**Kick-off: driverless baggage tractor**

An integrator of apron vehicles wants a cabless, driverless tractor that pulls baggage carts between terminal and stand. They will take 30 a year. They load their own maps and change radio and computing units for each airport, so those units must come out without draining fluids or moving the power unit.

What it must do:
- Tow 3 t up a 3% ramp at 15 km/h, the apron limit, and run alone at 20 km/h.
- Turn round in a 3 m lane without carts.
- Make an emergency stop within 10 m from 15 km/h with 3 t in tow, on dry level concrete.
- Work 16 hours between fills or charges, from a source rated 25 kW. Any traction circuit is 350 V nominal, which the integrator's technicians are equipped for.
- Work from -20 to +35 °C and in 100 mm of snow. Drives and electric cases are to be IP54.
- Meet ISO 3691-4 for people near the machine.
- Let a dead machine be rolled off the stand.

Limits: 2.5 m long, 1.6 m wide, 1.85 m high, 1,500 kg.

Interfaces: the carts have 40 mm towing eyes, 30 mm thick and carried 380 mm above ground. The drawbar swings 50° each way, and a snatch reaches 15 kN. Spare wheels come from tractor dealers: six M18 studs on a 205 mm circle, 161 mm bore.

Works cost should stay under 90,000 euros, with at most 80,000 euros for tooling in total.

We are a small vehicle builder with our own welding, machining and assembly. Regular suppliers cover plastics and rubber moulding, forgings, castings, pressings, extrusions, gears, sheet metal, printed parts, heat treatment, coating and electronics.

---

**What the wheels have to do**

I plan for 1,300 kg, which leaves 200 kg in hand. With 3 t in tow on a 3% ramp and 2% rolling resistance, the pull is 4,300 × 9.81 × 0.05 = 2.1 kN. On 480 mm tyres that is 253 N m at each of four wheels.

The 3 m lane sets the harder case. A steered axle with a 1,080 mm wheelbase and 40° of lock turns its rear axle 1,290 mm from the centre. The outer tyre of a 1,400 mm wide machine then needs a circle of more than 4 m. So the wheels don't steer. The two sides run at different speeds, and the tractor turns about its own middle inside a 2.46 m circle.

The price is tyre scrub. Each wheel carries 3.2 kN. At a scrub coefficient of 0.7 it must push 0.7 × 3,190 × 540/550 = 2.2 kN, or about 1,050 N m. That sets the peak torque.

**Sixteen hours without a charger**

On the level, towing takes 844 N × 4.17 m/s = 3.5 kW, or about 5 kW with losses and supplies. Sixteen hours is 80 kWh. Iron-phosphate packs at 80 kg for 5.6 kWh would weigh 1,140 kg, which leaves 360 kg for the rest of the tractor.

I use a series hybrid: a bought 25 kW three-cylinder diesel, a generator on its flywheel housing, and one 5.6 kWh pack for peaks and braking. The tank holds 47 litres.

**One drive, four times**

One motor a side with a chain to both wheels would save two motors and inverters. But each motor would have to be twice as strong, at about 2,100 N m for its two wheels, and each side would need a chain case more than 1,080 mm long with its own tensioner and seals. Four drives, alike but for their brakes' torque, need no such case, and one set of patterns and fixtures serves 120 a year.

The motor gives 19 N m rated and 50 N m peak, with a top speed of 3,500 rpm. At 95% efficiency the scrub torque needs at least 22:1, and 20 km/h allows at most 31:1. Two planetary stages of 5:1 give 25:1:
- **Torque:** 450 N m rated against 253, and about 1,180 N m peak against 1,050.
- **Speed:** 25 km/h at 3,450 motor rpm.

Both stages use an 18-tooth sun, three 27-tooth planets and a 72-tooth ring, module 2. One ring gear serves both stages and is also the middle of the casing, clamped between flange and hub housing by eight M10 screws. Suns and planets are case-hardened 16MnCr5; ring and output shaft are 42CrMo4. The output shaft's thinnest driven section, 48.4 mm, sees 53 MPa of shear at peak torque.

Two opposed tapered roller bearings, 60 × 95, carry the wheel. Their backs stand 150 and 240 mm outside the mounting face, and the tyre's mid-plane is at 235, between them. Scrub at the ground adds 2.2 kN × 480 mm, about 12 kN at each bearing. That is far below the 80 kN or so that this size is rated for.

Flange, hub housing and hub are sand-cast ductile iron, because patterns are cheap and a casting comes near each stepped shape. Turning finishes them; the hub housing's ribs stay as cast. The hub takes the dealer's wheel pattern.

**A box that resists racking**

The frame is two 6 mm S355 walls, 600 mm apart over their outsides, joined by belly pans, end plates, cross webs and bearers. These are cut by laser or saw, some are bent on a press brake, and none needs a press tool. A 15 mm ring welded outside each wall opening takes the drive's bolts. Skid turns push the axle bays sideways, so a 5 mm lid lies over each axle and carries that load in shear. There is no suspension beyond the tyres.

**Holding the carts**

A welded fork with a 60 mm opening takes the 30 mm eye. The 30 mm drop pin spans 75 mm between plate middles. With the eye halfway, 15 kN gives 281 N m and 106 MPa, which is low for tempered 42CrMo4 that yields at about 750. Cheeks stop the drawbar at 60° each way. Four M16 bolts hold the fork to the 12 mm rear plate.

**Stopping and seeing people**

Spring-applied brakes sit on the motor shafts: 40 N m in front and 10 N m behind, or 1,000 and 250 N m at the wheels. The rear is weaker so that those tyres keep rolling when weight shifts forward. Total force is 5.2 kN. With 4,300 kg from 15 km/h and 0.25 s of delay, the stop takes 8.2 m.

- A laser scanner at each end sweeps 170 mm above ground, low enough to meet a 200 mm test piece lying down and still above the snow. It covers 4 m.
- A nose radar covers 9 m ahead. About 8.7 m of that lies beyond the hood, half a metre more than the stop with carts.
- Two radars on each flank watch the tyres and the nip between them.
- A slope sensor on the shelf tells the safety controller of a ramp. Down it, the controller holds the tractor to 13 km/h with carts. On 3%, ignoring rolling resistance, the stop then takes 8.0 m; from 15 km/h it would take 10.5 m, beyond the nose radar.
- A bought two-channel safety controller cuts torque, contactors, brake release and fuel through paired relays.

**Stacking it under the hood**

The buffer battery lies low in the nose. Above it stands a 15 mm aluminium cold plate with four inverters in front and two converters behind. The tank follows in a drained steel tray, then a heat bulkhead, the engine and its radiator. Computers, radio and safety units sit on a shelf at 1,260 mm, directly under the hood, where the integrator needs them. The electronics' cooling loop must remove about 2.9 kW and has a 4 kW cooler.

**A skin within the tooling budget**

An injection mould for a hood some 1.85 m long would swallow the tooling money. Laid-up glass fibre has cheap moulds but takes hours of hand work and paint on each part. I choose 4 mm ASA, vacuum-formed and routed, with its colour in the sheet. The hood is two halves bonded at the crown. Doors, pillars and sills sit on ball studs. Small covers and grips are sintered PA12, with no tool at all.

**Cables and hoses**

The motors stand still with the frame, so no cable crosses a turning joint. The rear motors' power cables run along the right wall, their signal leads and the 24 V cables along the left; the front drives' cables drop straight down beside them. Belly hatches reach the plugs. The engine's two radiator hoses are long elbows that follow its rocking.

**Building and servicing**

1. Weld the frame with its bored drive rings, tap the rings and paint it.
2. Bolt in the closed drives from outside, then press on the hubs.
3. Lower in radiator and engine, then deck, tank, shelf and cage.
4. Slide the buffer battery in through the nose.
5. Lower the hood, lock its sockets with clips and hang the doors.
6. Fit the wheels and push in the starter battery's drawer.

**Check against the brief**

- **3 t up 3% at 15 km/h:** met, 253 N m needed, 450 rated.
- **20 km/h alone:** met, 25.
- **3 m lane:** fits by size, 2.46 m. The turn itself isn't shown: the scrub torque is an estimate with only 12% in hand, 9% with rolling resistance, to be tested on dry concrete. Above a coefficient of 0.76 the gear ratio must rise.
- **Stop within 10 m:** met by calculation, 8.2 m.
- **16 hours:** to be tested. At 280 g/kWh, 45 usable litres give 135 kWh, a mean of 8.4 kW.
- **25 kW, 350 V:** met at the engine and the bus.
- **Size:** met, about 2,180 × 1,400 × 1,641 mm against 2,500 × 1,600 × 1,850.
- **Mass:** 1,300 kg planned, against 1,500. The pieces, fuel and coolant are still to be added up.
- **Towing eye, 50° swing:** met. The eye, 365 to 395 mm up, enters the fork's opening at 362 to 422, and swings 60° each way.
- **15 kN snatch:** met at the pin, 106 MPa; the fork's welds and the rear plate are to be tested.
- **Wheel pattern:** met, six M18 studs on 205 mm and a 160.8 mm spigot for the 161 bore.
- **100 mm snow:** the lowest point, a scanner, is 153 mm up. Fouled lenses and pull are to be tested. At a grip of 0.2, a stop with carts from 15 km/h takes about 16 m, beyond the nose radar, so the safety controller needs a snow limit of 11 km/h or less on the level and 7 down a 3% ramp, which isn't set yet.
- **Temperature, IP54, ISO 3691-4:** to be tested.
- **Dead machine:** met. 24 V at a front socket or two screws in each brake free the wheels, and the walls have towing holes.
- **Unit changes:** met. The hood lifts off with fluids shut in.
- **Cost and tooling:** not costed. Formed panels, cut sheet, one repeated drive and a bought power unit serve them. Quotes must be summed against 90,000 and 80,000 euros before release.

Known trade-offs, and one open hazard at ramps:
- Down a ramp, carts travel at 13 km/h at most, not at the apron limit of 15.
- The slope sensor reads a ramp only once the tractor is on it. A stop from 15 km/h begun there takes 8.8 m on 3% even with the carts still on the level, just beyond the nose radar. So the integrator's maps must slow the tractor to 13 km/h before each ramp down, which is to be tested. This stays open until the integrator, still to be asked, agrees; failing that, the nose radar must reach farther.
- There is no brake resistor. When the battery refuses charge, the generator motors the engine and speed is cut.
- Planet carriers and their cheeks are finished together and can't be swapped singly.
- The buffer battery comes out only with hood and nose plate off.

design.py (build123d, millimetres) builds the pieces and their assembly, and ends with product, the parts list, where each made piece names the folder of its shop programs. Its other words: bodies: what moves as one, the first standing still; joins: how the copies of a body hold; joints: a tree, each at 0 in the pose drawn; stops: copies that meet at the end of a range; couples: gears, screws, belts and cables; rolls: how it runs on the floor; cables: drawn only; order: each copy with the way it comes from, and how far; show: about six seconds of the product at work; along: threaded on before the wire is fixed; yearly: how many are made in a year; spec: the ratings, loads, sizes and flows of such a product; drives: what moves each axis; tolerances: datums, sizes and fits that matter, by piece. Part 1 of 6:

FILE: design.py
"""Cabless driverless baggage tractor: a diesel-electric series hybrid on four planetary wheel drives, steered by wheel speed.

The tall end leads and lies at -x. The near side (-y) is the tractor's left.
"""

import functools
import math
from typing import NamedTuple

from build123d import *


class Holes(NamedTuple):
    """One row of a hole table. kind: drill, flat (bottom), ream or tap; a tapped hole is threaded to depth and drilled to core."""

    at: list
    way: tuple
    d: float
    depth: float
    kind: str = "drill"
    core: float = 0
    pitch: float = 0


def circle(d, count, start=0, z=0):
    """Points on a bolt circle."""
    angles = [math.radians(start + 360 * k / count) for k in range(count)]
    return [(d / 2 * math.cos(a), d / 2 * math.sin(a), z) for a in angles]


def level(points, z):
    return [(p[0], p[1], z) for p in points]


def corners(a, b):
    return [(i * a, j * b) for i in (-1, 1) for j in (-1, 1)]


UP, DOWN, FORE, AFT, NEAR, FAR = (0, 0, 1), (0, 0, -1), (-1, 0, 0), (1, 0, 0), (0, -1, 0), (0, 1, 0)
SIDES = (-1, 1)
COARSE = {3: 0.5, 4: 0.7, 6: 1, 8: 1.25, 10: 1.5, 14: 2, 16: 2}
CAP_HEAD = {3: (5.5, 2.5), 4: (7, 3), 6: (10, 5), 8: (13, 6), 10: (16, 8), 14: (21, 12), 16: (24, 14)}  # ISO 4762: head, key
CLINCH_HOLE = 8.7  # for M6 clinch nuts
EDGE = 0.5  # chamfer on turned corners that name no other

# ---- Running gear
WHEELBASE, TRACK, TYRE_R, TYRE_W = 1080, 1100, 480, 300  # tyre 300/70 R20
LUGS = 20
LUG_ROWS = [(-14, 0, 480, 436, 19), (40, 6.5, 479, 436, 19), (95, 11.5, 476, 430, 20), (132, 14, 472, 422, 23), (147, 14.8, 456, 404, 24)]  # across, degrees behind, top, root, half length
TYRE_ARCS = [[(274, 114.5), (283, 128), (312, 142)], [(312, 142), (320, 147), (330, 146)], [(330, 146), (372, TYRE_W / 2), (425, 141)], [(425, 141), (438, 127), (444, 108)], [(284, 104), (372, 136), (428, 100)]]  # radius, across
BEAD_R, RIM_HALF, RIM_LIP_R, WELL_R, RIM_T = 254, 114.5, 273, 222, 4  # W9 x 20 rim
BEAD_GRIP = 3  # the tyre's bead is this much under the seat's radius
WELL_Z, VALVE_R = (-60, 50), 238
DISC_T, DISC_R, DISC_BORE = 6, WELL_R - 6, 161
DISC_PATH = [(DISC_BORE / 2, 0), (176, 0), (DISC_R, 38), (DISC_R, 68)]  # the inside of the dish, from the hub's face inward
DISC_BEND = 14
DISC_VENTS, VENT_R, VENT_SIZE = 8, 194, (60, 14)
STUD_PCD, STUDS, STUD_D = 205, 6, 18  # wheel face: six M18 x 1.5 on 205, bore 161

# ---- Wheel drive
MODULE, SUN_TEETH, PLANET_TEETH, RING_TEETH, SPLINE_TEETH, BACKLASH = 2, 18, 27, 72, 27, 0.12
STAGE = 1 + RING_TEETH / SUN_TEETH
ORBIT = MODULE * (SUN_TEETH + PLANET_TEETH) / 2
PLANETS, PLANET_W, PLANET_BORE, PIN_D, WASHER_T, END_PLAY = 3, 30, 30, 20, 1, 0.25
CARRIER_Z, CARRIER_T, CARRIER_R = (65, 128), 15, 61
PIN_REACH = 2 * WASHER_T + PLANET_W + 2 * END_PLAY
TRACK_R, RACE_R = (PIN_D - 0.006) / 2, (PLANET_BORE + 0.016) / 2  # 20 h5 and 30 G6: the cage K 20 x 30 x 30 runs with 0.022 of play
PIN_SEAT_D, TRACK_L = 18, PIN_REACH - 0.1  # both ends of a pin are pressed in, the carrier's end up to its shoulder
CAGE_T, CAGE_BORE, CAGE_POCKET_R, CAGE_PCD, CAGE_SINK = 12, 48, 31, 96, 11  # the carrier's second cheek, which stands on three posts
BUTTON_D, BUTTON_DEPTH, BUTTON_PLAY = 12, 8, 0.3  # a bronze button keeps the first carrier off the motor's shaft
SUN_R, PLANET_R, SPLINE_R = (MODULE * (z + 2) / 2 for z in (SUN_TEETH, PLANET_TEETH, SPLINE_TEETH))
RING_TIP_R, RING_ROOT_R, HUB_TIP_R, HUB_ROOT_R = 70.6, 74.5, 25.4, 29.4
SUN_Z, SPLINE_Z = ((33, 64), (96, 126.5)), (274, 299)
PILOT_D, MOUNT_PCD, CASE_PCD, MOTOR_PCD = 190, 230, 176, 173  # drive to frame: 190 H8 pilot, eight M14 on 230
PILOT_R, SOCKET_NOTCH = (PILOT_D - 0.3) / 2, (126, 46)  # play for the shrinkage of the ring's weld; reach and width of the notch that passes the motor's socket
SPIGOT_D, STATOR_D, SLIP = 152, 160, 0.09
TIGHT, PIN_TIGHT, SHRUNK, CAP_TIGHT = 0.005, 0.02, 0.03, 0.045  # interference on the radius: bearing seats, planet pins, rotor, hub cap
EASY = 0.01  # play on the radius of a bearing ring that slides home out of sight
STATOR_TIGHT = 0.045  # the housing is shrunk on at 120 C, and still grips at 90 C round a stack of 120 C
FLANGE_Z, RING_END, HOUSING_SEAT, HOUSING_END, HUB_Z = 20, 136, 152, 256, 300
MOTOR_Z, SHIELD_Z, BRAKE_Z, BRAKE_END = (-156, -14), -172, -175, -239
STACK_Z, WINDING_R, SOCKET_Z, SOCKET_R = (-126, -46), 73, -137, 90
SOCKET_FLANGE, SOCKET_EARS, SOCKET_WAY, SOCKET_ROOM, SOCKET_L = (40, 36, 4), corners(15.5, 13.5), 22, 20, 34  # the stator's leads come out through the way, and are crimped outside
DOG_Z, DOG_D, DOG_L = -63, 5.5, 4  # two dog-point screws key the stator to its housing
BALL_Z, TAPER_Z, LIP_SEAL_Z, HUB_SEAL_Z = (-18, -168), (150, 240), 6, 241
SHAFT_END, MAGNET_Z, BOARD_Z, BOARD_T, WAVE_T = -232, -238.5, -241, 1.6, 1.5
KEY_Z, KEY_SIZE, KEY_FLOOR = -190, (8, 7, 25), 8.5  # DIN 6885 A
BRAKE_SEAT, CLIP_GROOVE = (-208.5, -176), (11.95, -205.3, -204)  # DIN 471, 25 x 1.2
MOUNT_BOLTS, CASE_SCREWS, MOTOR_SCREWS = circle(MOUNT_PCD, 8, 22.5), circle(CASE_PCD, 8, 22.5), circle(MOTOR_PCD, 4, 45)
DOWELS, BRAKE_SCREWS, ENCODER_SCREWS, PINS = circle(CASE_PCD, 2), circle(132, 3), circle(68, 3, 60), circle(2 * ORBIT, PLANETS)
CAGE_SCREWS, RELEASE_SCREWS, RELEASE_WAY = circle(CAGE_PCD, PLANETS, 60), circle(104, 2), 12  # a key reaches the brake's release screws through two plugged holes
ENCODER_D, ENCODER_PLUG, PLUG_Z, PLUG_R = 78, (0, 22), 88, 98.5
O_RING_Z, O_RING_ROOT, O_RING_W = (FLANGE_Z + 4, RING_END - 4), SPIGOT_D / 2 - 2, 3.15
O_RING_GROOVES = [[(O_RING_ROOT, z - O_RING_W / 2, z + O_RING_W / 2)] for z in O_RING_Z]
SPIGOT_R, MOTOR_SPIGOT_R = (SPIGOT_D - SLIP) / 2, (STATOR_D - SLIP) / 2
CONE_R, CUP_R, TAPER_W = 30 + 2 * TIGHT, 47.5 - 2 * TIGHT, 23
HUB_SEAT_END, AXLE_NUT_H, AXLE_END = 257, 20, 322

# Half sections: (radius, z) or (radius, z, chamfer), counter-clockwise
FLANGE = [(37.5 + EASY, -20, 1), (MOTOR_SPIGOT_R, -20), (MOTOR_SPIGOT_R, MOTOR_Z[1]), (PILOT_R, MOTOR_Z[1], 1), (PILOT_R, 0), (130, 0, 1), (130, FLANGE_Z, 1), (SPIGOT_R, FLANGE_Z), (SPIGOT_R, 28, 0.8),
          (CARRIER_R + 3, 28), (CARRIER_R + 3, 18), (31, 18, 1), (31, LIP_SEAL_Z), (26, LIP_SEAL_Z), (26, 1), (33.5, 1), (33.5, -2), (37.5 + EASY, -2)]
FLANGE_HOLES = [Holes(level(MOUNT_BOLTS, FLANGE_Z), DOWN, 15.5, 22), Holes(level(MOTOR_SCREWS, FLANGE_Z), DOWN, 6.6, 36), Holes(level(MOTOR_SCREWS, FLANGE_Z), DOWN, 11, 7, "flat"),
                Holes(level(CASE_SCREWS, FLANGE_Z), DOWN, 10, 21, "tap", 26), Holes(level(DOWELS, FLANGE_Z), DOWN, 10, 12, "ream", 13)]
RING = [(SPIGOT_D / 2, FLANGE_Z, 1), (100, FLANGE_Z, 1), (100, RING_END, 1), (SPIGOT_D / 2, RING_END, 1), (SPIGOT_D / 2, 127), (RING_TIP_R, 127), (RING_TIP_R, 29), (SPIGOT_D / 2, 29)]
RING_HOLES = [row for z, way in ((RING_END, DOWN), (FLANGE_Z, UP)) for row in (Holes(level(CASE_SCREWS, z), way, 11, 60), Holes(level(DOWELS, z), way, 10, 14, "ream", 15))]
PLUG_HOLES = [row for s in SIDES for row in (Holes([(0, s * 100, PLUG_Z)], (0, -s, 0), 20, 100 - PLUG_R, "flat"), Holes([(0, s * PLUG_R, PLUG_Z)], (0, -s, 0), 12, 14, "tap", 30, 1.5))]
HOUSING_CAST = [(100, 156, 0), (74, 157), (68, 163), (65, 232, 0)]  # these faces stay as cast
HOUSING = [(63, 128), (SPIGOT_R, 128, 0.8), (SPIGOT_R, RING_END), (100, RING_END, 1), *HOUSING_CAST, (62, 232), (62, HOUSING_END, 1), (55, HOUSING_END, 1), (55, HUB_SEAL_Z), (CUP_R, HUB_SEAL_Z, 1), (CUP_R, TAPER_Z[1] - TAPER_W),
           (43, TAPER_Z[1] - TAPER_W), (43, TAPER_Z[0] + TAPER_W), (CUP_R, TAPER_Z[0] + TAPER_W), (CUP_R, 147, 1), (63, 147)]
RIBS, RIB_ROWS = 8, [(150, 96, 7), (225, 64, 4.5)]  # z, reach, half thickness
HOUSING_HOLES = [Holes(level(CASE_SCREWS, 158), DOWN, 18, 158 - HOUSING_SEAT, "flat"), Holes(level(CASE_SCREWS, RING_END), UP, 11, 22), Holes(level(DOWELS, RING_END), UP, 10, 13, "ream", 14)]
OUTPUT_SHAFT = [(0, 142), (14, 142), (14, 139), (17.5 - TIGHT, 139), (17.5 - TIGHT, CARRIER_Z[1]), (CARRIER_R, CARRIER_Z[1]), (CARRIER_R, CARRIER_Z[1] + CARRIER_T), (34.5, CARRIER_Z[1] + CARRIER_T), (34.5, TAPER_Z[0]), (CONE_R, TAPER_Z[0]),
                (CONE_R, HUB_SEAT_END, 0), (SPLINE_R, HUB_SEAT_END + 1), (SPLINE_R, SPLINE_Z[1], 1), (22.5, SPLINE_Z[1]), (22.5, AXLE_END, 1.2), (2.3, AXLE_END, 0), (0, AXLE_END - 4)]
OUTPUT_GROOVES, NUT_THREAD = [(24.2, HUB_SEAT_END + 1, SPLINE_Z[0]), (21.3, SPLINE_Z[1], 302)], (45, 1.5, AXLE_END, 302)
# The spacer is ground to length for the bearings' preload, so the nut's 100 kN clamp hub, cones and spacer solid and pass no roller
SPACER = [(30.1, TAPER_Z[0] + TAPER_W), (36, TAPER_Z[0] + TAPER_W), (36, TAPER_Z[1] - TAPER_W), (30.1, TAPER_Z[1] - TAPER_W)]
HUB = [(30, TAPER_Z[1], 1), (40, TAPER_Z[1], 1.5), (40, 260), (52, 260, 3), (58, 282), (122, 282, 1), (122, HUB_Z, 1), (80.4, HUB_Z), (80.4, 309, 1), (48, 309), (48, HUB_Z), (HUB_TIP_R, HUB_Z), (HUB_TIP_R, SPLINE_Z[0] - 1), (30, SPLINE_Z[0] - 1)]
HUB_BACK = 282
HUB_HOLES = [Holes(circle(STUD_PCD, STUDS, 0, HUB_Z), DOWN, 18.5, 20, "ream", 22)]
HUB_CAP = [(42, 300.5), (48 + CAP_TIGHT, 300.5), (48 + CAP_TIGHT, 309), (53, 309), (53, 322, 0), (45, 330), (0, 330), (0, 324), (38, 324), (42, 320)]
CAP_GROOVE = (46.5, 302, 304.65)  # O-ring 93 x 2, squeezed 25%
SUN_CARRIER = [(0, CARRIER_Z[0]), (CARRIER_R, CARRIER_Z[0]), (CARRIER_R, CARRIER_Z[0] + CARRIER_T), (SUN_R, CARRIER_Z[0] + CARRIER_T), (SUN_R, SUN_Z[1][1]), (10, SUN_Z[1][1]), (10, CARRIER_Z[1]), (7.5 - EASY, CARRIER_Z[1]), (7.5 - EASY, 139, 1), (0, 139)]
SUN_GROOVES = [(15, CARRIER_Z[0] + CARRIER_T, SUN_Z[1][0])]
PIN_HOLES = [[Holes(level(PINS, z), UP, PIN_SEAT_D, CARRIER_T + 2, "ream", CARRIER_T + 3), Holes(level(CAGE_SCREWS, z), UP, 10, CARRIER_T + 3, "tap", CARRIER_T + 6)] for z in CARRIER_Z]
BUTTON_HOLE = [Holes([(0, 0, CARRIER_Z[0])], UP, BUTTON_D, BUTTON_DEPTH, "flat")]
BUTTON = [(0, SUN_Z[0][1] + BUTTON_PLAY), (BUTTON_D / 2 + CAP_TIGHT, SUN_Z[0][1] + BUTTON_PLAY), (BUTTON_D / 2 + CAP_TIGHT, CARRIER_Z[0] + BUTTON_DEPTH), (0, CARRIER_Z[0] + BUTTON_DEPTH)]
CAGE_Z = -PIN_REACH - CAGE_T  # cheek and pins have z = 0 on the carrier's face
CAGE = [(CAGE_BORE / 2, CAGE_Z), (CARRIER_R, CAGE_Z), (CARRIER_R, 0), (CAGE_BORE / 2, 0)]
CAGE_HOLES = [Holes(level(CAGE_SCREWS, CAGE_Z), UP, 10.5, 2 - CAGE_Z), Holes(level(CAGE_SCREWS, CAGE_Z), UP, 17, CAGE_SINK, "flat"), Holes(level(PINS, CAGE_Z), UP, PIN_SEAT_D, CAGE_T + 2, "ream", CAGE_T + 3)]
PLANET = [(RACE_R, 0), (PLANET_R, 0), (PLANET_R, PLANET_W), (RACE_R, PLANET_W)]
PIN_END_R = PIN_SEAT_D / 2 + PIN_TIGHT
PLANET_PIN = [(0, -TRACK_L - CAGE_T), (PIN_END_R, -TRACK_L - CAGE_T, 1), (PIN_END_R, -TRACK_L), (TRACK_R, -TRACK_L, 0.3), (TRACK_R, 0, 0.3), (PIN_END_R, 0), (PIN_END_R, CAGE_T, 1), (0, CAGE_T)]
MOTOR_SHAFT = [(0, SHAFT_END), (10, SHAFT_END), (10, BRAKE_SEAT[0]), (12.5, BRAKE_SEAT[0]), (12.5, BRAKE_SEAT[1]), (15 + TIGHT, BRAKE_SEAT[1]), (15 + TIGHT, BALL_Z[1] + 16), (18, BALL_Z[1] + 16), (18, STACK_Z[0]), (27.5 + SHRUNK, STACK_Z[0], 1), (27.5 + SHRUNK, STACK_Z[1]), (31, STACK_Z[1]),
               (31, -21), (26, -21), (26, BALL_Z[0]), (22.5 + TIGHT, BALL_Z[0]), (22.5 + TIGHT, -1), (21, -1), (21, 16, 0), (SUN_R, 18), (SUN_R, SUN_Z[0][1]), (0, SUN_Z[0][1])]
MOTOR_GROOVES, MAGNET_HOLE = [(15, 18, SUN_Z[0][0]), CLIP_GROOVE], [Holes([(0, 0, SHAFT_END)], UP, 8.05, 6, "flat")]
MOTOR_HOUSING = [(STATOR_D / 2, MOTOR_Z[0]), (93, MOTOR_Z[0]), (93, MOTOR_Z[1]), (STATOR_D / 2, MOTOR_Z[1], 1), (STATOR_D / 2, STACK_Z[0]), (77, STACK_Z[0]), (77, -149), (STATOR_D / 2, -149)]
FIN_ROOT, FIN_GAP, FIN_PITCH, FIN_ROWS = 84, 6, 10, ((-116, 5), (-56, 2))  # first groove and count, on each side of the dog screws' land
FIN_GROOVES = [(FIN_ROOT, z + k * FIN_PITCH, z + k * FIN_PITCH + FIN_GAP) for z, count in FIN_ROWS for k in range(count)]
MOTOR_HOLES = [Holes(level(MOTOR_SCREWS, z), way, 6, 15, "tap", 19) for z, way in zip(MOTOR_Z, (UP, DOWN))]
SOCKET_HOLES = [Holes([(-SOCKET_R, 0, SOCKET_Z)], AFT, SOCKET_WAY, 16), Holes([(-SOCKET_R, y, SOCKET_Z + z) for y, z in SOCKET_EARS], AFT, 4, 7.2, "tap", 8.4)]
DOG_TAPS = [Holes([(0, s * 93, DOG_Z)], (0, -s, 0), 8, 16, "tap", 19) for s in SIDES]
END_SHIELD = [(27, BRAKE_Z), (75.8, BRAKE_Z), (75.8, SHIELD_Z), (93, SHIELD_Z), (93, MOTOR_Z[0]), (MOTOR_SPIGOT_R, MOTOR_Z[0]), (MOTOR_SPIGOT_R, -150), (31 + EASY, -150, 1), (31 + EASY, BALL_Z[1] - WAVE_T), (27, BALL_Z[1] - WAVE_T)]
SHIELD_HOLES = [Holes(level(MOTOR_SCREWS, SHIELD_Z), UP, 6.6, 18), Holes(level(BRAKE_SCREWS, BRAKE_Z), UP, 6, 14, "tap", 18)]
COVER_T, COVER_H, COVER_BENDS, COVER_SOCKET = 2, 84, (6, 2), 50
COVER_PATH = [(0, 0), (76, 0), (76, COVER_H), (93, COVER_H)]  # the inside of the cup, from its bottom
COVER_HOLES = [Holes(level(MOTOR_SCREWS, COVER_H), DOWN, 6.6, 4), Holes([(0, COVER_SOCKET, -COVER_T)], UP, 16.25, 4), Holes(level(RELEASE_SCREWS, -COVER_T), UP, RELEASE_WAY, 4)]

# ---- Frame
FRAME_HALF, FRAME_T, FRAME_TOP, FRAME_BOTTOM, HUMP_Z = 300, 6, 900, 315, 532
INSIDE = FRAME_HALF - FRAME_T
FRONT_X, REAR_X, REAR_T, TAIL_Z = -900, 800, 12, 840
WALL_OUTLINE = [(FRONT_X, FRAME_TOP), (FRONT_X, FRAME_BOTTOM), (-260, FRAME_BOTTOM), (-110, HUMP_Z), (110, HUMP_Z), (260, FRAME_BOTTOM), (REAR_X + REAR_T, FRAME_BOTTOM), (REAR_X + REAR_T, TAIL_Z), (600, TAIL_Z), (540, FRAME_TOP)]
TOW_EYE_AT, TOW_EYE_D = (-866, 350), 30  # takes a shackle, to tow or lash the tractor
DRIVE_RING_D, DRIVE_RING_T = 280, 15
MOUNT_Y = FRAME_HALF + DRIVE_RING_T
RING_TAPS = [Holes(level(MOUNT_BOLTS, DRIVE_RING_T), DOWN, 14, DRIVE_RING_T + 4, "tap", DRIVE_RING_T + 8)]
PAN_T, PAN_BEND, PAN_Z = 5, 6, FRAME_BOTTOM + 7
PAN_PATH = [(0, HUMP_Z + 7), (115, HUMP_Z + 7), (268, PAN_Z), (REAR_X, PAN_Z)]
PAN_VENTS, PAN_VENT_Y, DRAIN_X, DRAIN_WAY = (15, 24, 11, 170), -80, 312, (76, 56)  # the motor fans' inlet: count, pitch, width, length; the opening under the sump's plug
FRONT_FACE, FRONT_TOP, APRON_X = FRONT_X + 6, 597, -REAR_X - PAN_T
SCAN_Z, SCANNER_HEAD, SCANNER_BODY = 170, 34, 84  # the scanners hang head down, and sweep under the 200 test piece of ISO 3691-4
SCANNER_Z, APRON_Z = SCAN_Z + (SCANNER_HEAD + SCANNER_BODY) / 2, SCAN_Z + SCANNER_HEAD / 2
APRON_HALF, APRON_ROOTS = 65, ((INSIDE, 300), (150, FRAME_BOTTOM))  # both end plates reach down to a scanner: half width at the foot, and where each starts to narrow
FRONT_PATH = [(FRONT_FACE, FRONT_TOP), (FRONT_FACE, 410), (APRON_X, 330), (APRON_X, APRON_Z)]
NOSE_Z, NOSE_SCREWS = (FRONT_TOP + 2, 850), [(-865, z) for z in (640, 770)]  # with hood and nose plate off, the buffer battery slides out forward
WEB_X, WEB_SNIPE = 365, 25  # a cross web beside each axle takes the drives' overhang
BLOWER_Y, BLOWER_SIZE, BLOWER_T, BLOWER_WAY = 205, 120, 38, 116  # a fan on the web blows at each motor's fins
BLOWER_EARS = corners(52.5, 52.5)
BLOWER_SCREWS = [(y + a, TYRE_R + b) for y in (-BLOWER_Y, BLOWER_Y) for a, b in BLOWER_EARS]
SCANNER_EARS, SCANNER_WAY, SCANNER_PLUG, SCANNER_LEAD_X = corners(40, 28), 24, (18, 50), 768  # the plug's diameter and length; its lead goes up through the pan
SCANNER_SCREWS = [(y, SCANNER_Z + z) for y, z in SCANNER_EARS]
RELEASE_AT = (-245, 520)  # 24 V from outside lifts the brakes of a dead tractor
HATCH_X, HATCH_SIZE, HATCH_LAP = 570, (300, 400), 26
HATCH_SCREWS = [(i * (HATCH_SIZE[0] + HATCH_LAP) / 2, j * (HATCH_SIZE[1] + HATCH_LAP) / 2) for i in (-1, 0, 1) for j in SIDES]
REAR_VENTS, REAR_VENT_Z = (15, 36, 24, 125), (572, 715)  # the radiator's outlet: count, pitch, width, length
BEARER_W, BEARER_T, BEARER_Z, BEARER_Y = 70, 15, 600, 220
BATTERY_X, ENGINE_X, RADIATOR_X = (-775, -335), (-255, 380), 500
BEARER_TAPS = [Holes([(0, y, 0) for y in (-BEARER_Y, 0, BEARER_Y)], DOWN, 10, BEARER_T + 3, "tap", BEARER_T + 6)]
FRONT_LID_X, LID_SCALLOP = (-575, BATTERY_X[1] - BEARER_W / 2), 60  # a lid over each axle keeps its bay from racking in skid turns; the fans' lead passes at its corner
REAR_LID_X, REAR_LID_HALF, LID_WAY = (400, 550), 255, 16  # it lies under two bearers, and leaves their threads open
LID_ARM_SEAMS, LID_ARM_R, LID_ARM_SNIPE = (45, 25), 20, 8  # its two arms run at 45 degrees into the frame's corners: their reach along wall and rear plate
PACK_FOOT_T, PACK_BOLTS = 8, [[(x, y) for y in (-BEARER_Y, 0, BEARER_Y)] for x in BATTERY_X]  # the buffer battery is bolted in front; its slotted rear foot slides under three keepers
KEEPER_D, KEEPER_GAP, KEEPER_H = 16, PACK_FOOT_T + 0.5, 13.5
KEEPER = [(5.5, 0, 0), (KEEPER_D / 2, 0), (KEEPER_D / 2, KEEPER_GAP), (14, KEEPER_GAP, 1), (14, KEEPER_H), (5.5, KEEPER_H, 0)]
FOOT_BOLTS, DECK_SCREWS = [(x, 870) for x in (-850, -290, 110, 500)], [(x, 868) for x in (-690, -460)]
ACCESS_AT, ACCESS_D, ACCESS_PCD, ACCESS_T = (-45, 745), 104, 134, 1.5
ACCESS_PATH, ACCESS_BENDS = [(0, 0), (40, 0), (56, 34), (75, 34)], (30, 2)
ACCESS_SCREWS = circle(ACCESS_PCD, 3, 90)
POST_AT, POST_SIZE, EARTH_AT = (58, 755), (56, 50, 32), (-10, 566)  # two bright bolts in the near wall hold the 24 V junction post and the earth strap
CLEAT_X, LANE_Y = (-560, -180, 200, 560), 275
POWER_LANES, SIGNAL_LANES, CLEAT_SCREW_Z = (700, 730), range(620, 680, 14), (700, 755)
LIVE_LANE, SWITCHED_LANE = POST_AT[1], 728  # 24 V to the isolator and back; ahead of the post the lower lane takes the battery's minus lead
MINUS_Z = POST_AT[1] - 15  # the post's minus pole
TAIL_T, TAIL_SCREWS, STOP_AT, ISOLATOR_AT = 3, [(y, 812) for y in (-220, 0, 220)], (752, 200), (745, -264)
STOP_SHANK, CONTACT_Z, CONTACT_W = 20, (-54, -14), 30  # a stop button's shank and contact block, from the face of its panel
TAIL_VENTS, TAIL_VENT_X = (11, 30, 20), 742  # count, pitch, width
TAIL_PATH = [(672, 950), (672, TAIL_Z), (REAR_X + REAR_T, TAIL_Z), (REAR_X + REAR_T, 795)]

TOW_X, TOW_Z, JAW_GAP, JAW_T, JAW_HALF, TOW_PIN_D, SWING = 915, 392, 60, 15, 100, 30, 60
JAW_X, JAW_BOLTS, JAW_BACK = REAR_X + REAR_T + JAW_T, corners(124, 38), (300, 140)
EYE_BORE, EYE_T, SHANK_HALF, CHEEK_Y = 40, 30, 22, 72
CHEEK_L = TOW_X - JAW_X + (CHEEK_Y * math.cos(math.radians(SWING)) - SHANK_HALF) / math.sin(math.radians(SWING))
CLIP_Z = -JAW_GAP - 2 * JAW_T - 6  # the clip still goes in under a jaw that is welded 3.5 over size
TOW_PIN = [(0, CLIP_Z - 19.5), (11, CLIP_Z - 19.5), (TOW_PIN_D / 2, CLIP_Z - 10.5), (TOW_PIN_D / 2, 0), (25, 0), (25, 50, 3), (0, 50)]
TOW_GROOVES, CLIP_HOLE = [(13, 10, 38)], [Holes([(0, -TOW_PIN_D / 2, CLIP_Z)], FAR, 4.5, TOW_PIN_D + 2)]

SKIN, SEAM, BOND, CEMENT, RAKE = 4, 4, 0.2, 0.16, 0.04  # wall, panel gap, adhesive bed, joint between the halves, nose-up slope of the seams
HOOD_HALF, HOOD_WIDEST, PLAN_R, FLANK_R, RIDGE = 384, (-350, 1060), 10500, 2800, 20
CHIN_Z, TAIL_X, DOOR_Z, CREASE_Z, SKIRT_Z, TUCK = 620, 690, 1000, 952, 880, 0.36
PILLAR_X, PILLAR_Z = (-360, -175), 1200
# Sections of the hood's inside, from the chin over the roof to the tail: x and z on the crown, x and z at the door seam
HOOD_ROWS = [(-960, 575, -905, 560), (-1022, 626, -928, 650), (-1104, 702, -935, 740), (-1143, 800, -935, 820), (-1154, 900, -930, 900), (-1156, 1000, -924, 1000), (-1151, 1100, -916, 1100),
             (-1138, 1200, -906, 1190), (-1114, 1300, -890, 1275), (-1082, 1400, -870, 1350), (-1054, 1490, -852, 1410), (-1046, 1555, -840, 1445), (-1050, 1600, -832, 1462), (-1047, 1626, -826, 1471),
             (-1026, 1637, -818, 1478), (-970, 1636, -804, 1485), (-880, 1632, -770, 1490), (-720, 1624, -690, 1490), (-500, 1609, -510, 1481), (-290, 1588, -310, 1458), (-90, 1557, -120, 1425),
             (100, 1513, 55, 1382), (270, 1438, 205, 1323), (420, 1330, 345, 1238), (545, 1194, 460, 1140), (640, 1046, 555, 1035), (715, 905, 625, 940), (770, 780, 690, 830)]
SHOULDER = [-0.2, -0.1, 0, 0.1, 0.2, 0.3, 0.4, 0.5, 0.6, 0.7, 0.8, 0.9, 1, 1.04]  # stations from the seam (0) to the crown (1)
SEAM_ARCS = [[(-930, 900), (-905, 1200), (-826, 1493)], [(-826, 1493), (-400, 1470), (0, 1398)], [(0, 1398), (330, 1248), (590, 992)]]
PANEL_X = {"front door": (-980, -290), "pillar": (-420, -120), "louvre door": (-240, 660), "sill": (-1000, 720)}
PANEL_Z = {"front door": (960, 1550), "pillar": (955, 1520), "louvre door": (925, 1490)}
LOUVRE_X, LOUVRE_PITCH, LOUVRE_W, LOUVRE_FOOT = -122, 39, 10, 24
LOUVRE_TOPS = [1240, 1330, 1322, 1312, 1298, 1282, 1266, 1250, 1230, 1208, 1190, 1170, 1144, 1118, 1094]
LOUVRE_SHORT = 1105  # the first slot starts here
GRIP_SLOTS, GRIP_W = [((-602, 1457), 160, -2.5), ((146, 1316), 145, -19)], 16
GRIP_LIP, GRIP_WALL, GRIP_FLOOR, GRIP_SCREW_IN = 10, 5, 6, 25  # the cup behind a grip slot is screwed to the side frame through the slot
TONGUE_X, TONGUE_W, TONGUE_T, TONGUE_UP = {"front door": (-835, -445), "louvre door": (-60, 430)}, 40, 2, 22  # they hook a door behind the sill
TONGUE_PATH = [(-20, 0), (20, 0), (46, 3.6)]
TAPE_W, TAPE_T = 50, 1.5  # backs the joint between the halves
FILLER_AT, RING_SIZE, FILLER_HOLE = (-268, 1178), (150, 112, 8), ((-268, 1166), 86)  # the ring's outside, bore and height
FILLER_TILT, FILLER_Z, FILLER_OUT = 30, 1160, 37  # the neck's slope, its height in the panel's face, and its length outside
NECK_D, NECK_BORE, NECK_L, NECK_FLANGE_Z, NECK_FLANGE_T, NECK_SCREWS = 38, 32, 134, -96, 6, circle(72, 3, 180)
BEAD_D, BEAD_L, FILLER_HOSE_D, FILLER_HOSE_Z, HOSE_CLIP_Z, HOSE_CLIP_W = 40, 6, 48, (-219, -104), (-206, -114), 12  # a 38 fuel hose joins the neck to the tank
SPIGOT_L, SPIGOT_SEAT_D = 39, 44
FILLER = [(NECK_BORE / 2, -NECK_L, 0), (BEAD_D / 2, -NECK_L, 1.5), (BEAD_D / 2, NECK_FLANGE_Z), (45, NECK_FLANGE_Z), (45, NECK_FLANGE_Z + NECK_FLANGE_T), (28, NECK_FLANGE_Z + NECK_FLANGE_T), (28, 0), (24, 0, 1), (24, -27), (NECK_BORE / 2, -27)]
NECK_GROOVE = (NECK_D / 2, BEAD_L - NECK_L, NECK_FLANGE_Z - 4)
FILLER_THREAD, NECK_HOLES = (48, 2, 0, -20), [Holes(level(NECK_SCREWS, NECK_FLANGE_Z), UP, 6.6, NECK_FLANGE_T + 2)]
GRILLE_Z, GRILLE_HALF, GRILLE_SLOTS = (1108, 1492), 190, (12, 28, 14)  # count, pitch, width
GRILLE_ROWS = [5.5 + k / 2 for k in range(11)]
AIR_HOLES = [(y, z) for y in (42, 122) for z in range(1165, 1450, 68)]
LAMP_BAR = [(-1015, 1528), (-1104, 1528), (-1110, 1548), (-1085, 1560), (-1085, 1570), (-1106, 1580), (-1106, 1640), (-1052, 1640), (-1015, 1598)]
BAR_HALF, BAR_FACE, BAR_FLOOR, BAR_TOP, EYE_Z, EYE_H, CAMERA_HALF, LAMP_Y, LAMP_W = 162, -1106, -1068, 1640, 1608, 36, 80, 128, 68
BAR_SCREWS, BAR_WAYS, BAR_WAY_Z = [(-1087, y) for y in (-LAMP_Y, -45, 45, LAMP_Y)], (24, 118), 1598
NOSE_STOP_AT, NOSE_STOP_WAY, NOSE_STOP_WALL = (-1062, 1566), 88, 5
STOP_ROOM, STOP_ROOM_Y = 20, 64  # the pocket behind each: its reach from the button's axis, and its inner end; it is wired from below
BAR_FOOT, BAR_COVER_T, BAR_COVER_X, BAR_COVER_SCREWS = LAMP_BAR[0][1], 2, (-1102, -1055, -1041), [(-1093, y) for y in (-140, -50, 50, 140)]  # the cover's front edge, and its back edge at middle and ends
DOME_X, DOME_D, DOME_TOP, PRINT_WALL = 60, 104, 1608, 3
RIDGE_X, RIDGE_TOP, RIDGE_HALF, RIDGE_WALL, GNSS_X, ANTENNA_WAY = (-350, -70), (1604, 1592), 80, 6, -122, 22

# ---- Under the hood
SIDE_T, BAND_OUT, BAND_IN, BALL_DEPTH = 4, 12, 52, 11
SOCKET_TOP, LOCK_Z, LOCK_HALF, LOCK_WIRE = 19.5, 16.8, 5.9, 2  # the legs of a locking clip lie behind the ball, as in DIN 71805 B
SHELL_SOCKETS = [(3.2, 0.065), (5.5, 0.065), (10, 0.07), (17.5, 0.1), (20, 0.1), (21.3, 0.1), (23, 0.11)]  # row, station
PANEL_SOCKETS = {"front door": [(-880, 1072), (-800, 1440), (-392, 1432), (-402, 1052)], "pillar": [(-296, 1405), (-320, 1048), (-228, 1046)],
                 "louvre door": [(-136, 1388), (-146, 1042), (275, 1250), (505, 1015)], "sill": [(-890, 1005), (-500, 995), (0, 977), (490, 956)]}
BOWS, BOW_D, BOW_WALL, BOW_BEND, BOW_LEG = [(-700, 1446, 1.5), (-255, 1402, 9), (205, 1268, 27)], 30, 2, 60, 60  # foot x, z, lean
RADAR_AT, NOSE_RADAR_Z = [(-268, 1345, 0), (430, 1135, -42)], 812  # x, z and slant on each side frame; the radars look out through the plastic hood
RADAR_SIZE, RADAR_EAR, RADAR_PLUG, RADAR_PLUG_L, RADAR_WAY = (70, 56, 24), 44, 16, 16, 18
HOSE_Y, HOSE_LANES, HOSE_CLEATS = 272, (1025, 1050), [(x, 1000) for x in (-720, -465)]  # coolant runs to the generator along the far side frame
SHEET_T, SHEET_BEND = 3, 3
DECK_X, SHELF_X, SHELF_Z = (-805, -355), (-805, -205), 1260
WAY_X, WAY_Y, WAY_D = -722, (-100, 0, 100), 64
PLATE_X, PLATE_T, PLATE_HALF, PLATE_H = -790, 15, 262, SHELF_Z - SHEET_T - FRAME_TOP
PLATE_SCREWS = [(PLATE_X + PLATE_T / 2, y) for y in (-245, -130, 130, 245)]
INVERTER_Y, INVERTER_Z, INVERTER_EARS = (-195, -65, 65, 195), 1100, corners(50, 108)
CONVERTER_Y, CONVERTER_Z, CONVERTER_EARS = 130, 1080, corners(95, 108)
TUBE_D, TUBE_WALL, TUBE_TURNS, TUBE_END = 10, 1, (950, 1225), 1285
PDU_AT, PDU_SIZE = (-570, 0), (160, 300, 130)
CASE_AT, CASE_SIZE, CASE_WALL, CASE_FLOOR, LID_T = (-330, -180), (140, 210, 45), 6, 6, 5
GASKET_T, LID_GAP, SPACER_D = 3, 2, 8  # foam, squeezed 33% down to four spacers
CASE_SOCKETS = [(-44 + 40 * (k % 2), -84 + 24 * k) for k in range(8)]  # staggered in the lid, with a finger's room round each
CASE_HEADERS = [(-30, -70), *[(-44, y) for y in (-50, -35, -10, 9, 34, 59)], (-30, 78)]  # the board's plugs, in the same order
CASE_POSTS, CASE_FEET, BOARD_POSTS, POST_H = corners(62, 97), corners(54, 86), corners(44, 72), 10
CONTROL_BOARD = (104, 168)
COMPUTER_AT, COMPUTER_SIZE, RECEIVER_AT, RECEIVER_SIZE = (-315, 45), (170, 200, 85), (-335, 220), (130, 110, 50)
SAFETY_AT, STOP_RADIO_AT, SAFETY_SIZE, SAFETY_EARS = (-570, -234), (-570, 234), (150, 76, 75), corners(60, 49)
FUSE_AT, FUSE_SIZE, FUSE_EARS, FUSE_WAY = (-448, -264), (56, 56, 45), [(x, 0) for x in (-36, 36)], 28
SLOPE_AT, SLOPE_SIZE, SLOPE_EARS = (-470, 195), (36, 56, 30), [(0, y) for y in (-36, 36)]
SHELF_UNITS, EAR_T = [(PDU_AT, corners(60, 161)), (COMPUTER_AT, corners(96, 88)), (RECEIVER_AT, corners(76, 46)), (SAFETY_AT, SAFETY_EARS), (STOP_RADIO_AT, SAFETY_EARS), (FUSE_AT, FUSE_EARS), (SLOPE_AT, SLOPE_EARS)], 4
SHELF_SCREWS, TAIL_WAY, GROMMET_D = [(x, 1230) for x in (-385, -335)], (-450, -185), 44
BULKHEAD_X, BULKHEAD_Z, BULKHEAD_SCREWS, FUEL_WAY = -195, (970, 1380), [(-166, z) for z in (1115, 1305)], (-60, 1215)
SHUT_OFF_AT, SHUT_OFF_EAR = (20, FUEL_WAY[1]), 30  # the feed line passes the bulkhead through its shut-off valve
BRACKET_X, BRACKET_Z, BRACKET_SCREWS = -918, (1100, 1428), [(-880, z) for z in (1140, 1300)]
COOLER_Z, COOLER_FAN, COOLER_SCREWS = 1265, 270, corners(145, 140)
PAD_T, PAD_GAP, PAD_L = 6, 4, 280  # foam under each strap and round the tank, squeezed 33%
DRIP_T, DRIP_HALF, DRIP_X, DRIP_STEP, DRIP_RIM = 2, 253, (-684, -200), 966, 1010  # the tank's tray stops it fore and aft, screens it from converters and generator, and drains under the belly
DRIP_PATH = [(DRIP_X[0], 1210), (DRIP_X[0], FRAME_TOP), (-405, FRAME_TOP), (-340, DRIP_STEP), (DRIP_X[1], DRIP_STEP), (DRIP_X[1], 1050)]
DRIP_PADS, DRIP_CHEEK_Y = (955, 1028, -280), 246  # the front and the rear pad's height, and the x of that under the overhang
DRAIN_AT, DRAIN_D, DRAIN_WALL, DRAIN_BEND = (-425, -232), 12, 1.5, 30
DRAIN_PATH = [(*DRAIN_AT, FRAME_TOP + DRIP_T), (*DRAIN_AT, 846), (-335, DRAIN_AT[1], 846)]
TANK_FLOOR, TANK_STEP, TANK_TOP, TANK_X = FRAME_TOP + DRIP_T, DRIP_STEP + DRIP_T + PAD_GAP, 1190, (DRIP_X[0] + DRIP_T + PAD_GAP, DRIP_X[1] - DRIP_T - PAD_GAP)
TANK_OUTLINE = [(TANK_X[0], TANK_FLOOR), (-410, TANK_FLOOR), (-345, TANK_STEP), (TANK_X[1], TANK_STEP), (TANK_X[1], TANK_TOP), (TANK_X[0], TANK_TOP)]  # 47 litres up to the filler's lip, and 5 of air above it
TANK_HALF, TANK_WALL, TANK_R, SENDER_AT, FACET_Z = DRIP_CHEEK_Y - 2, 5, 25, (-510, FUEL_WAY[0]), 1030  # above that height the near side leans square to the filler
STRAP_X, STRAP_W, STRAP_T, STRAP_Y, STRAP_PLAY = (-590, -430), 30, 2, 272, 1.5
STARTER_SIZE, STARTER_PLAY, TRAY_LIP = (200, 300, 135), 0.4, 30  # the battery's largest size
STARTER_X, STARTER_Z, STARTER_STRAP_Y = FRONT_FACE + STARTER_PLAY + STARTER_SIZE[0] / 2, 441, 172  # it lies in a drawer under the chin, which slides on a bearer
RUNNER_X, TRAY_HALF, TRAY_FACE_HALF, TRAY_BOLTS = -830, STARTER_STRAP_Y + 16, 218, [(y, z) for y in (-204, 204) for z in (480, 575)]
BAFFLE_X, BAFFLE_T, BAFFLE_WINDOW, BAFFLE_SCREWS = RADIATOR_X - 28, 2, (180, 665, 1090), [(s * 190, z) for s in SIDES for z in (635, 1075)]  # the window's half width, foot and top
BAFFLE_PATH = [(ENGINE_X[1] + BEARER_W / 2 + 2, BEARER_Z), (BAFFLE_X, BEARER_Z), (BAFFLE_X, 1262)]
BAFFLE_EDGE = [(262, BEARER_Z), (262, 772), (290, 772), (290, 1208), (200, 1241)]  # it passes the cables, then follows the walls and the hood
CRANK = (-130, 0, 790)
MOUNT_H, FOOT_T = 50, 12
BELL_SCREWS = circle(333.4, 8, 22.5)  # SAE 5 housing: pilot 314.3, eight M10 on 333.4
EXHAUST_AT, PIPE_AT, PIPE_D, PIPE_WALL, PIPE_Z, INTAKE_AT = (-40, 165, 1100), (194, 185), 40, 1.5, (300, 1100), (20, -140, 1170)
PIPE_WAY, PIPE_GROWTH = (124, 76), 5  # the pipe rocks with the engine, and grows into the silencer's sliding socket
BLOCK_HALF, STAY_Z, STAY_HALF, SLEEVE_T, SLEEVE_L = 120, 778, 54, 10, 270
STAY_PATH = [(PIPE_AT[1] + 32, STAY_Z), (BLOCK_HALF, STAY_Z), (BLOCK_HALF, STAY_Z - 50)]
STAY_SCREWS, SILENCER_FOOT = [(PIPE_AT[0] + s * 40, BLOCK_HALF, STAY_Z - 32) for s in SIDES], [(x, 98, 1075) for x in (290, 325)]
TOP_HOSE = [(0, 0, 1235), (448, 0, 1235), (448, 0, 1115)]  # from the engine to the radiator; both hoses are long elbows, which follow the engine's rocking
BOTTOM_HOSE = [(230, -155, 840), (230, -155, 725), (455, -155, 725)]
HEADER_AT, HEADER_SIZE, HEADER_EARS, COOLANT_CAP = (175, 1285), (130, 130, 80), (50, 52), (44, 22)  # the engine's loop is filled at a header tank on the bulkhead, above the thermostat
HEADER_PORT = (-125, HEADER_AT[0] - HEADER_SIZE[1] / 2 - 15)  # the tips of its two spigots
BLEED_HOSE_D, BLEED_HOSE = 10, [(-55, 0, 1265), *level([(-55, 0), (HEADER_PORT[0], 0), HEADER_PORT], 1313)]  # air rises from the thermostat housing to the tank's top
FILL_HOSE_D, FILL_HOSE = 16, [*level([HEADER_PORT, (HEADER_PORT[0], 42)], 1257), *[(385, 42, z) for z in (1215, 995)]]  # coolant falls from the tank's foot to the water pump's suction side
JACKET_PORTS = [(x, 175, 820) for x in (-255, -215)]  # the generator's water jacket lies in the electronics' cooling loop


# ---- Features that many pieces use


def broken(profile):
    """The half section with its outside corners chamfered."""
    points = []
    for before, here, after in zip(profile[-1:] + profile, profile, profile[1:] + profile[:1]):
        p = Vector(*here[:2])
        back, on = (Vector(*before[:2]) - p).normalized(), (Vector(*after[:2]) - p).normalized()
        size = here[2] if len(here) > 2 else EDGE * (p.X > 0 and on.cross(back).Z > 0.99)
        points += [(q.X, q.Y) for q in ((p + back * size, p + on * size) if size else (p,))]
    return points


def half_section(profile, grooves=()):
    """A sketch to revolve about Z; grooves: (root radius, from, to)."""
    with BuildSketch(Plane.XZ) as sketch:
        Polygon(*broken(profile), align=None)
        for root, low, high in grooves:
            with Locations((root, low)):
                Rectangle(200, high - low, align=(Align.MIN, Align.MIN), mode=Mode.SUBTRACT)
    return sketch.sketch


def ring_section(inner, outer, low, high, edge=EDGE):
    return half_section([(inner, low, edge * bool(inner)), (outer, low, edge), (outer, high, edge), (inner, high, edge * bool(inner))])


def bent_section(path, t, r, plane=Plane.XZ):
    """The section of sheet t thick that lies left of the path, with inside radius r (or one for each corner)."""
    points = [Vector(*p) for p in path]
    ways = [(b - a).normalized() for a, b in zip(points, points[1:])]
    pairs = list(zip(ways[:1] + ways, ways + ways[-1:]))
    other = [p + Vector(-(a + b).Y, (a + b).X) * (t / (1 + a.dot(b))) for p, (a, b) in zip(points, pairs)]
    radii = r if isinstance(r, tuple) else [r] * len(path)
    with BuildSketch(plane) as sketch:
        Polygon(*[(p.X, p.Y) for p in points + other[::-1]], align=None)
        for p, q, (a, b), inside in zip(points[1:-1], other[1:-1], pairs[1:-1], radii):
            for corner, radius in zip((q, p) if a.cross(b).Z > 0 else (p, q), (inside, inside + t)):
                fillet(sketch.vertices().sort_by_distance(corner)[0], radius)
    return sketch.sketch


def drill(table):
    """Cuts the holes of a table into the part that is being built."""
    for row in table:
        r = row.d / 2
        outline = [(0, -0.5), (r, -0.5), (r, row.depth)]
        if row.core:
            r = (row.d - (row.pitch or COARSE[row.d] if row.kind == "tap" else 0.3)) / 2
            outline += [(r, row.depth), (r, row.core)]
        outline.append((0, outline[-1][1] + (0 if row.kind == "flat" else r * math.tan(math.radians(31)))))
        tool = Solid.revolve(Face(Wire.make_polygon([(x, 0, z) for x, z in outline])), 360, Axis.Z)
        add([Plane(p, z_dir=row.way).location * tool for p in row.at], mode=Mode.SUBTRACT)


def rod(at, way, d, length, mode=Mode.ADD):
    add(Solid.make_cylinder(d / 2, length, Plane(at, z_dir=way)), mode=mode)


def block(xs, ys, zs, r=0, along=Axis.Z, mode=Mode.ADD):
    """A box between those coordinates, with the edges along one axis rounded."""
    box = Solid.make_box(xs[1] - xs[0], ys[1] - ys[0], zs[1] - zs[0], Plane((xs[0], ys[0], zs[0])))
    add(box.fillet(r, box.edges().filter_by(along)) if r else box, mode=mode)


def hexagon(flats, low, high):
    add(Solid.extrude(Face(Wire.make_polygon(circle(flats / math.cos(math.pi / 6), 6, 0, low))), (0, 0, high - low)))


def both(size):
    return (-size, size)


def facing(at, way):
    """The place of a piece whose +z points that way."""
    return Plane(at, z_dir=way).location


def flank_angle(teeth, r, backlash):
    """Half the angle that a 20 degree involute tooth takes up at radius r."""
    pitch_r, pressure = MODULE * teeth / 2, math.radians(20)
    roll = math.acos(min(pitch_r * math.cos(pressure) / r, 1))
    return math.pi / 2 / teeth - backlash / 2 / pitch_r + math.tan(pressure) - pressure - math.tan(roll) + roll


def polar(r, angle):
    return (r * math.cos(angle), r * math.sin(angle))


def gaps_section(teeth, z):
    """The gaps of a hobbed wheel with a tooth on +x."""
    pitch_r, step = MODULE * teeth / 2, 2 * math.pi / teeth
    root = pitch_r - 1.25 * MODULE
    start = max(pitch_r * math.cos(math.radians(20)), root + 0.6 * MODULE)
    flank = [(r, flank_angle(teeth, r, BACKLASH)) for r in (start + (pitch_r + 1.25 * MODULE - start) * k / 4 for k in range(5))]
    foot = [(root, flank[0][1] + 0.3 * MODULE / root), (root + 0.18 * MODULE, flank[0][1] + 0.05 * MODULE / root), flank[0]]
    with BuildSketch() as gap:
        with BuildLine():
            for side in (lambda a: a, lambda a: step - a):
                ThreePointArc(*[polar(r, side(a)) for r, a in foot])
                Spline(*[polar(r, side(a)) for r, a in flank])
            for r, a in (foot[0], flank[-1]):
                Line(polar(r, a), polar(r, step - a))
        make_face()
    return [Pos(0, 0, z) * Rot(0, 0, 360 * k / teeth) * gap.face() for k in range(teeth)]

def broach_outline(teeth, tip, root, backlash):
    """The outline of inner teeth, with a gap on +x."""
    flank = [(r, flank_angle(teeth, r, -backlash)) for r in (tip + (root - tip) * k / 3 for k in range(4))]
    return [polar(r, 2 * math.pi * k / teeth + a) for k in range(teeth) for r, a in [(r, -a) for r, a in flank] + flank[::-1]]


RING_BROACH = broach_outline(RING_TEETH, RING_TIP_R - 0.1, RING_ROOT_R, BACKLASH)
HUB_BROACH = broach_outline(SPLINE_TEETH, HUB_TIP_R - 0.1, HUB_ROOT_R, 0)


# ---- The hood's skin


def flank(x, z):
    """Half the hood's inside width: gently crowned in plan and upright."""
    return HOOD_HALF - (x - HOOD_WIDEST[0]) ** 2 / (2 * PLAN_R) - (z + RAKE * x - HOOD_WIDEST[1]) ** 2 / (2 * FLANK_R)


def ease(x, start, end):
    t = min(max((x - start) / (end - start), 0), 1)
    return t * t * (3 - 2 * t)


def door_point(x, z):
    return Vector(x, -flank(x, z), z)


def sill_point(x, z):
    """The flank, tucked in below a crease that fades out toward nose and tail."""
    below = CREASE_Z - RAKE * x - z
    tuck = TUCK * (below + math.hypot(below, 9)) / 2 * ease(x, -900, -500) * ease(x, 700, 400)
    return Vector(x, 60 * math.tanh(tuck / 60) - flank(x, z), z)


@functools.cache
def guides():
    return [Edge.make_spline([Vector(*row[k:k + 2]) for row in HOOD_ROWS], parameters=list(range(len(HOOD_ROWS)))) for k in (0, 2)]


def shell_point(row, t):
    """The near half of nose and roof: a shoulder that leaves the flank at the door seam and meets the other half in a faint ridge."""
    crown, seam = (Vector(guide.geom_adaptor().Value(row)) for guide in guides())
    poles = [(0, 1), (0.4, 1), (0.8, 1), (1 - 0.6 * RIDGE / (crown - seam).length, 0.6), (1, 0)]
    out, wide = (sum(math.comb(4, k) * t ** k * (1 - t) ** (4 - k) * p[i] for k, p in enumerate(poles)) for i in (0, 1)) if t > 0 else (1.6 * t, 1)
    p = seam + (crown - seam) * out
    return Vector(p.X, -flank(p.X, p.Y) * wide, p.Y)


def outward(surface, u, v):
    return (surface(u + 0.001, v) - surface(u - 0.001, v)).cross(surface(u, v + 0.001) - surface(u, v - 0.001)).normalized()


def layer(surface, u, stations, height):
    """A section of the surface, raised by height."""
    return [surface(u, v) + outward(surface, u, v) * height for v in stations]


def flattened(points, surface, u, stations):
    """The points, brought into the plane of their section."""
    a, b, c = (surface(u, stations[k]) for k in (0, len(stations) // 2, -1))
    normal = (b - a).cross(c - a).normalized()
    return [p - normal * normal.dot(p - a) for p in points]


def skin(surface, rows, stations, low=0, high=SKIN):
    """A wall of even thickness, lofted through sections of the surface."""
    wires = []
    for u in rows:
        inner, outer = (layer(surface, u, stations, h) for h in (low, high))
        if u in (rows[0], rows[-1]):
            inner, outer = (flattened(p, surface, u, stations) for p in (inner, outer))
        wires.append(Wire([Edge.make_spline(inner, parameters=stations), Edge.make_line(inner[-1], outer[-1]), Edge.make_spline(outer, parameters=stations), Edge.make_line(outer[0], inner[0])]))
    return Solid.make_loft(wires)


def hood_core(rows, height=SKIN):
    """All that lies under the crown of both halves, between those rows."""
    stations, wires = SHOULDER[6:-1], []
    for u in rows:
        near = layer(shell_point, u, stations, height)
        near = flattened(near, shell_point, u, stations) if u in (rows[0], rows[-1]) else near
        near[-1] = Vector(near[-1].X, 0, near[-1].Z)
        far = [Vector(p.X, -p.Y, p.Z) for p in near]
        wires.append(Wire([Edge.make_spline(near, parameters=stations), Edge.make_spline(far, parameters=stations), Edge.make_line(far[0], near[0])]))
    return Solid.make_loft(wires)


def steps(first, last, count):
    return [first + (last - first) * k / count for k in range(count + 1)]


SHELL_ROWS = steps(0, len(HOOD_ROWS) - 1, 2 * len(HOOD_ROWS) - 2)
SILL_STATIONS = [-380, -300, -220, -150, -100, -60, -35, -20, -10, 0, 10, 20, 35, 60, 90, 130]


def sill_surface(x, above):
    return sill_point(x, CREASE_Z - RAKE * x + above)


def panel_surface(name):
    """The surface of a side panel, with its rows and stations."""
    if name == "sill":
        return sill_surface, steps(*PANEL_X[name], 26), SILL_STATIONS
    return door_point, steps(*PANEL_X[name], 12), steps(*PANEL_Z[name], 14)


@functools.cache
def aperture():
    """The side opening of the hood, which doors, pillar and sill fill."""
    with BuildSketch() as sketch:
        with BuildLine():
            for arc in SEAM_ARCS:
                ThreePointArc(*arc)
            Polyline(SEAM_ARCS[-1][-1], (675, 865), (800, 865), (800, 500), (-938, 500), SEAM_ARCS[0][0])
        make_face()
        fillet(sketch.vertices().sort_by_distance(SEAM_ARCS[1][0])[0], 70)
        fillet(sketch.vertices().sort_by_distance((675, 865))[0], 20)
    return sketch.face()


def raked(x0, x1, z0, z1):
    """A window between upright seams x0, x1 and level seams z0, z1, all raked with the body."""
    points = [(x + RAKE * (z - RAKE * x - PILLAR_Z), z) for x, z in ((x0, z0), (x1, z0), (x1, z1), (x0, z1))]
    return Face(Wire.make_polygon([(x, z - RAKE * x) for x, z in points]))


@functools.cache
def panel_outline(name, inset=0):
    """A side panel as seen from the side, without its slots."""
    gap = SEAM / 2 + inset
    windows = {"front door": (-1100, PILLAR_X[0] - gap, DOOR_Z + gap, 1600), "pillar": (PILLAR_X[0] + gap, PILLAR_X[1] - gap, DOOR_Z + gap, 1600),
               "louvre door": (PILLAR_X[1] + gap, 900, DOOR_Z + gap, 1600), "sill": (-1100, 650, 680, DOOR_Z - gap)}
    with BuildSketch() as sketch:
        add(aperture())
        offset(amount=-SEAM - inset, kind=Kind.INTERSECTION)
        add(raked(*windows[name]), mode=Mode.INTERSECT)
        if name == "sill":
            with BuildLine():
                arch = RadiusArc((-890, 700), (-560, SKIRT_Z + RAKE * 560), 430)
                Polyline(arch @ 1, (900, SKIRT_Z - RAKE * 900), (900, 600), (-890, 600), arch @ 0)
            make_face(mode=Mode.SUBTRACT)
    return sketch.face()


def panel_slots(name):
    """The slots of a side panel: (middle, length, width, angle)."""
    if name == "front door":
        return [(*GRIP_SLOTS[0][:2], GRIP_W, GRIP_SLOTS[0][2])]
    if name != "louvre door":
        return []
    slots = [(*GRIP_SLOTS[1][:2], GRIP_W, GRIP_SLOTS[1][2])]
    for k, top in enumerate(LOUVRE_TOPS):
        x = LOUVRE_X + k * LOUVRE_PITCH
        foot = DOOR_Z - RAKE * x + LOUVRE_FOOT if k else LOUVRE_SHORT
        slots.append(((x + RAKE * ((top + foot) / 2 - 1100), (top + foot) / 2), top - foot, LOUVRE_W, 90 - math.degrees(RAKE)))
    return slots


@functools.cache
def panel_sketch(name, filler=False):
    with BuildSketch() as sketch:
        add(panel_outline(name))
        for middle, length, width, angle in panel_slots(name):
            with Locations(middle):
                SlotOverall(length, width, rotation=angle, mode=Mode.SUBTRACT)
        if filler:
            with Locations(FILLER_HOLE[0]):
                Circle(FILLER_HOLE[1] / 2, mode=Mode.SUBTRACT)
    return sketch.face()


@functools.cache
def side_panel(name, filler=False):
    with BuildPart() as part:
        add(skin(*panel_surface(name)))
        extrude(Plane.XZ * panel_sketch(name, filler), amount=500, dir=NEAR, mode=Mode.INTERSECT)
    return part.part


def far_side(piece):
    with BuildPart() as part:
        add(piece.mirror(Plane.XZ))
    return part.part
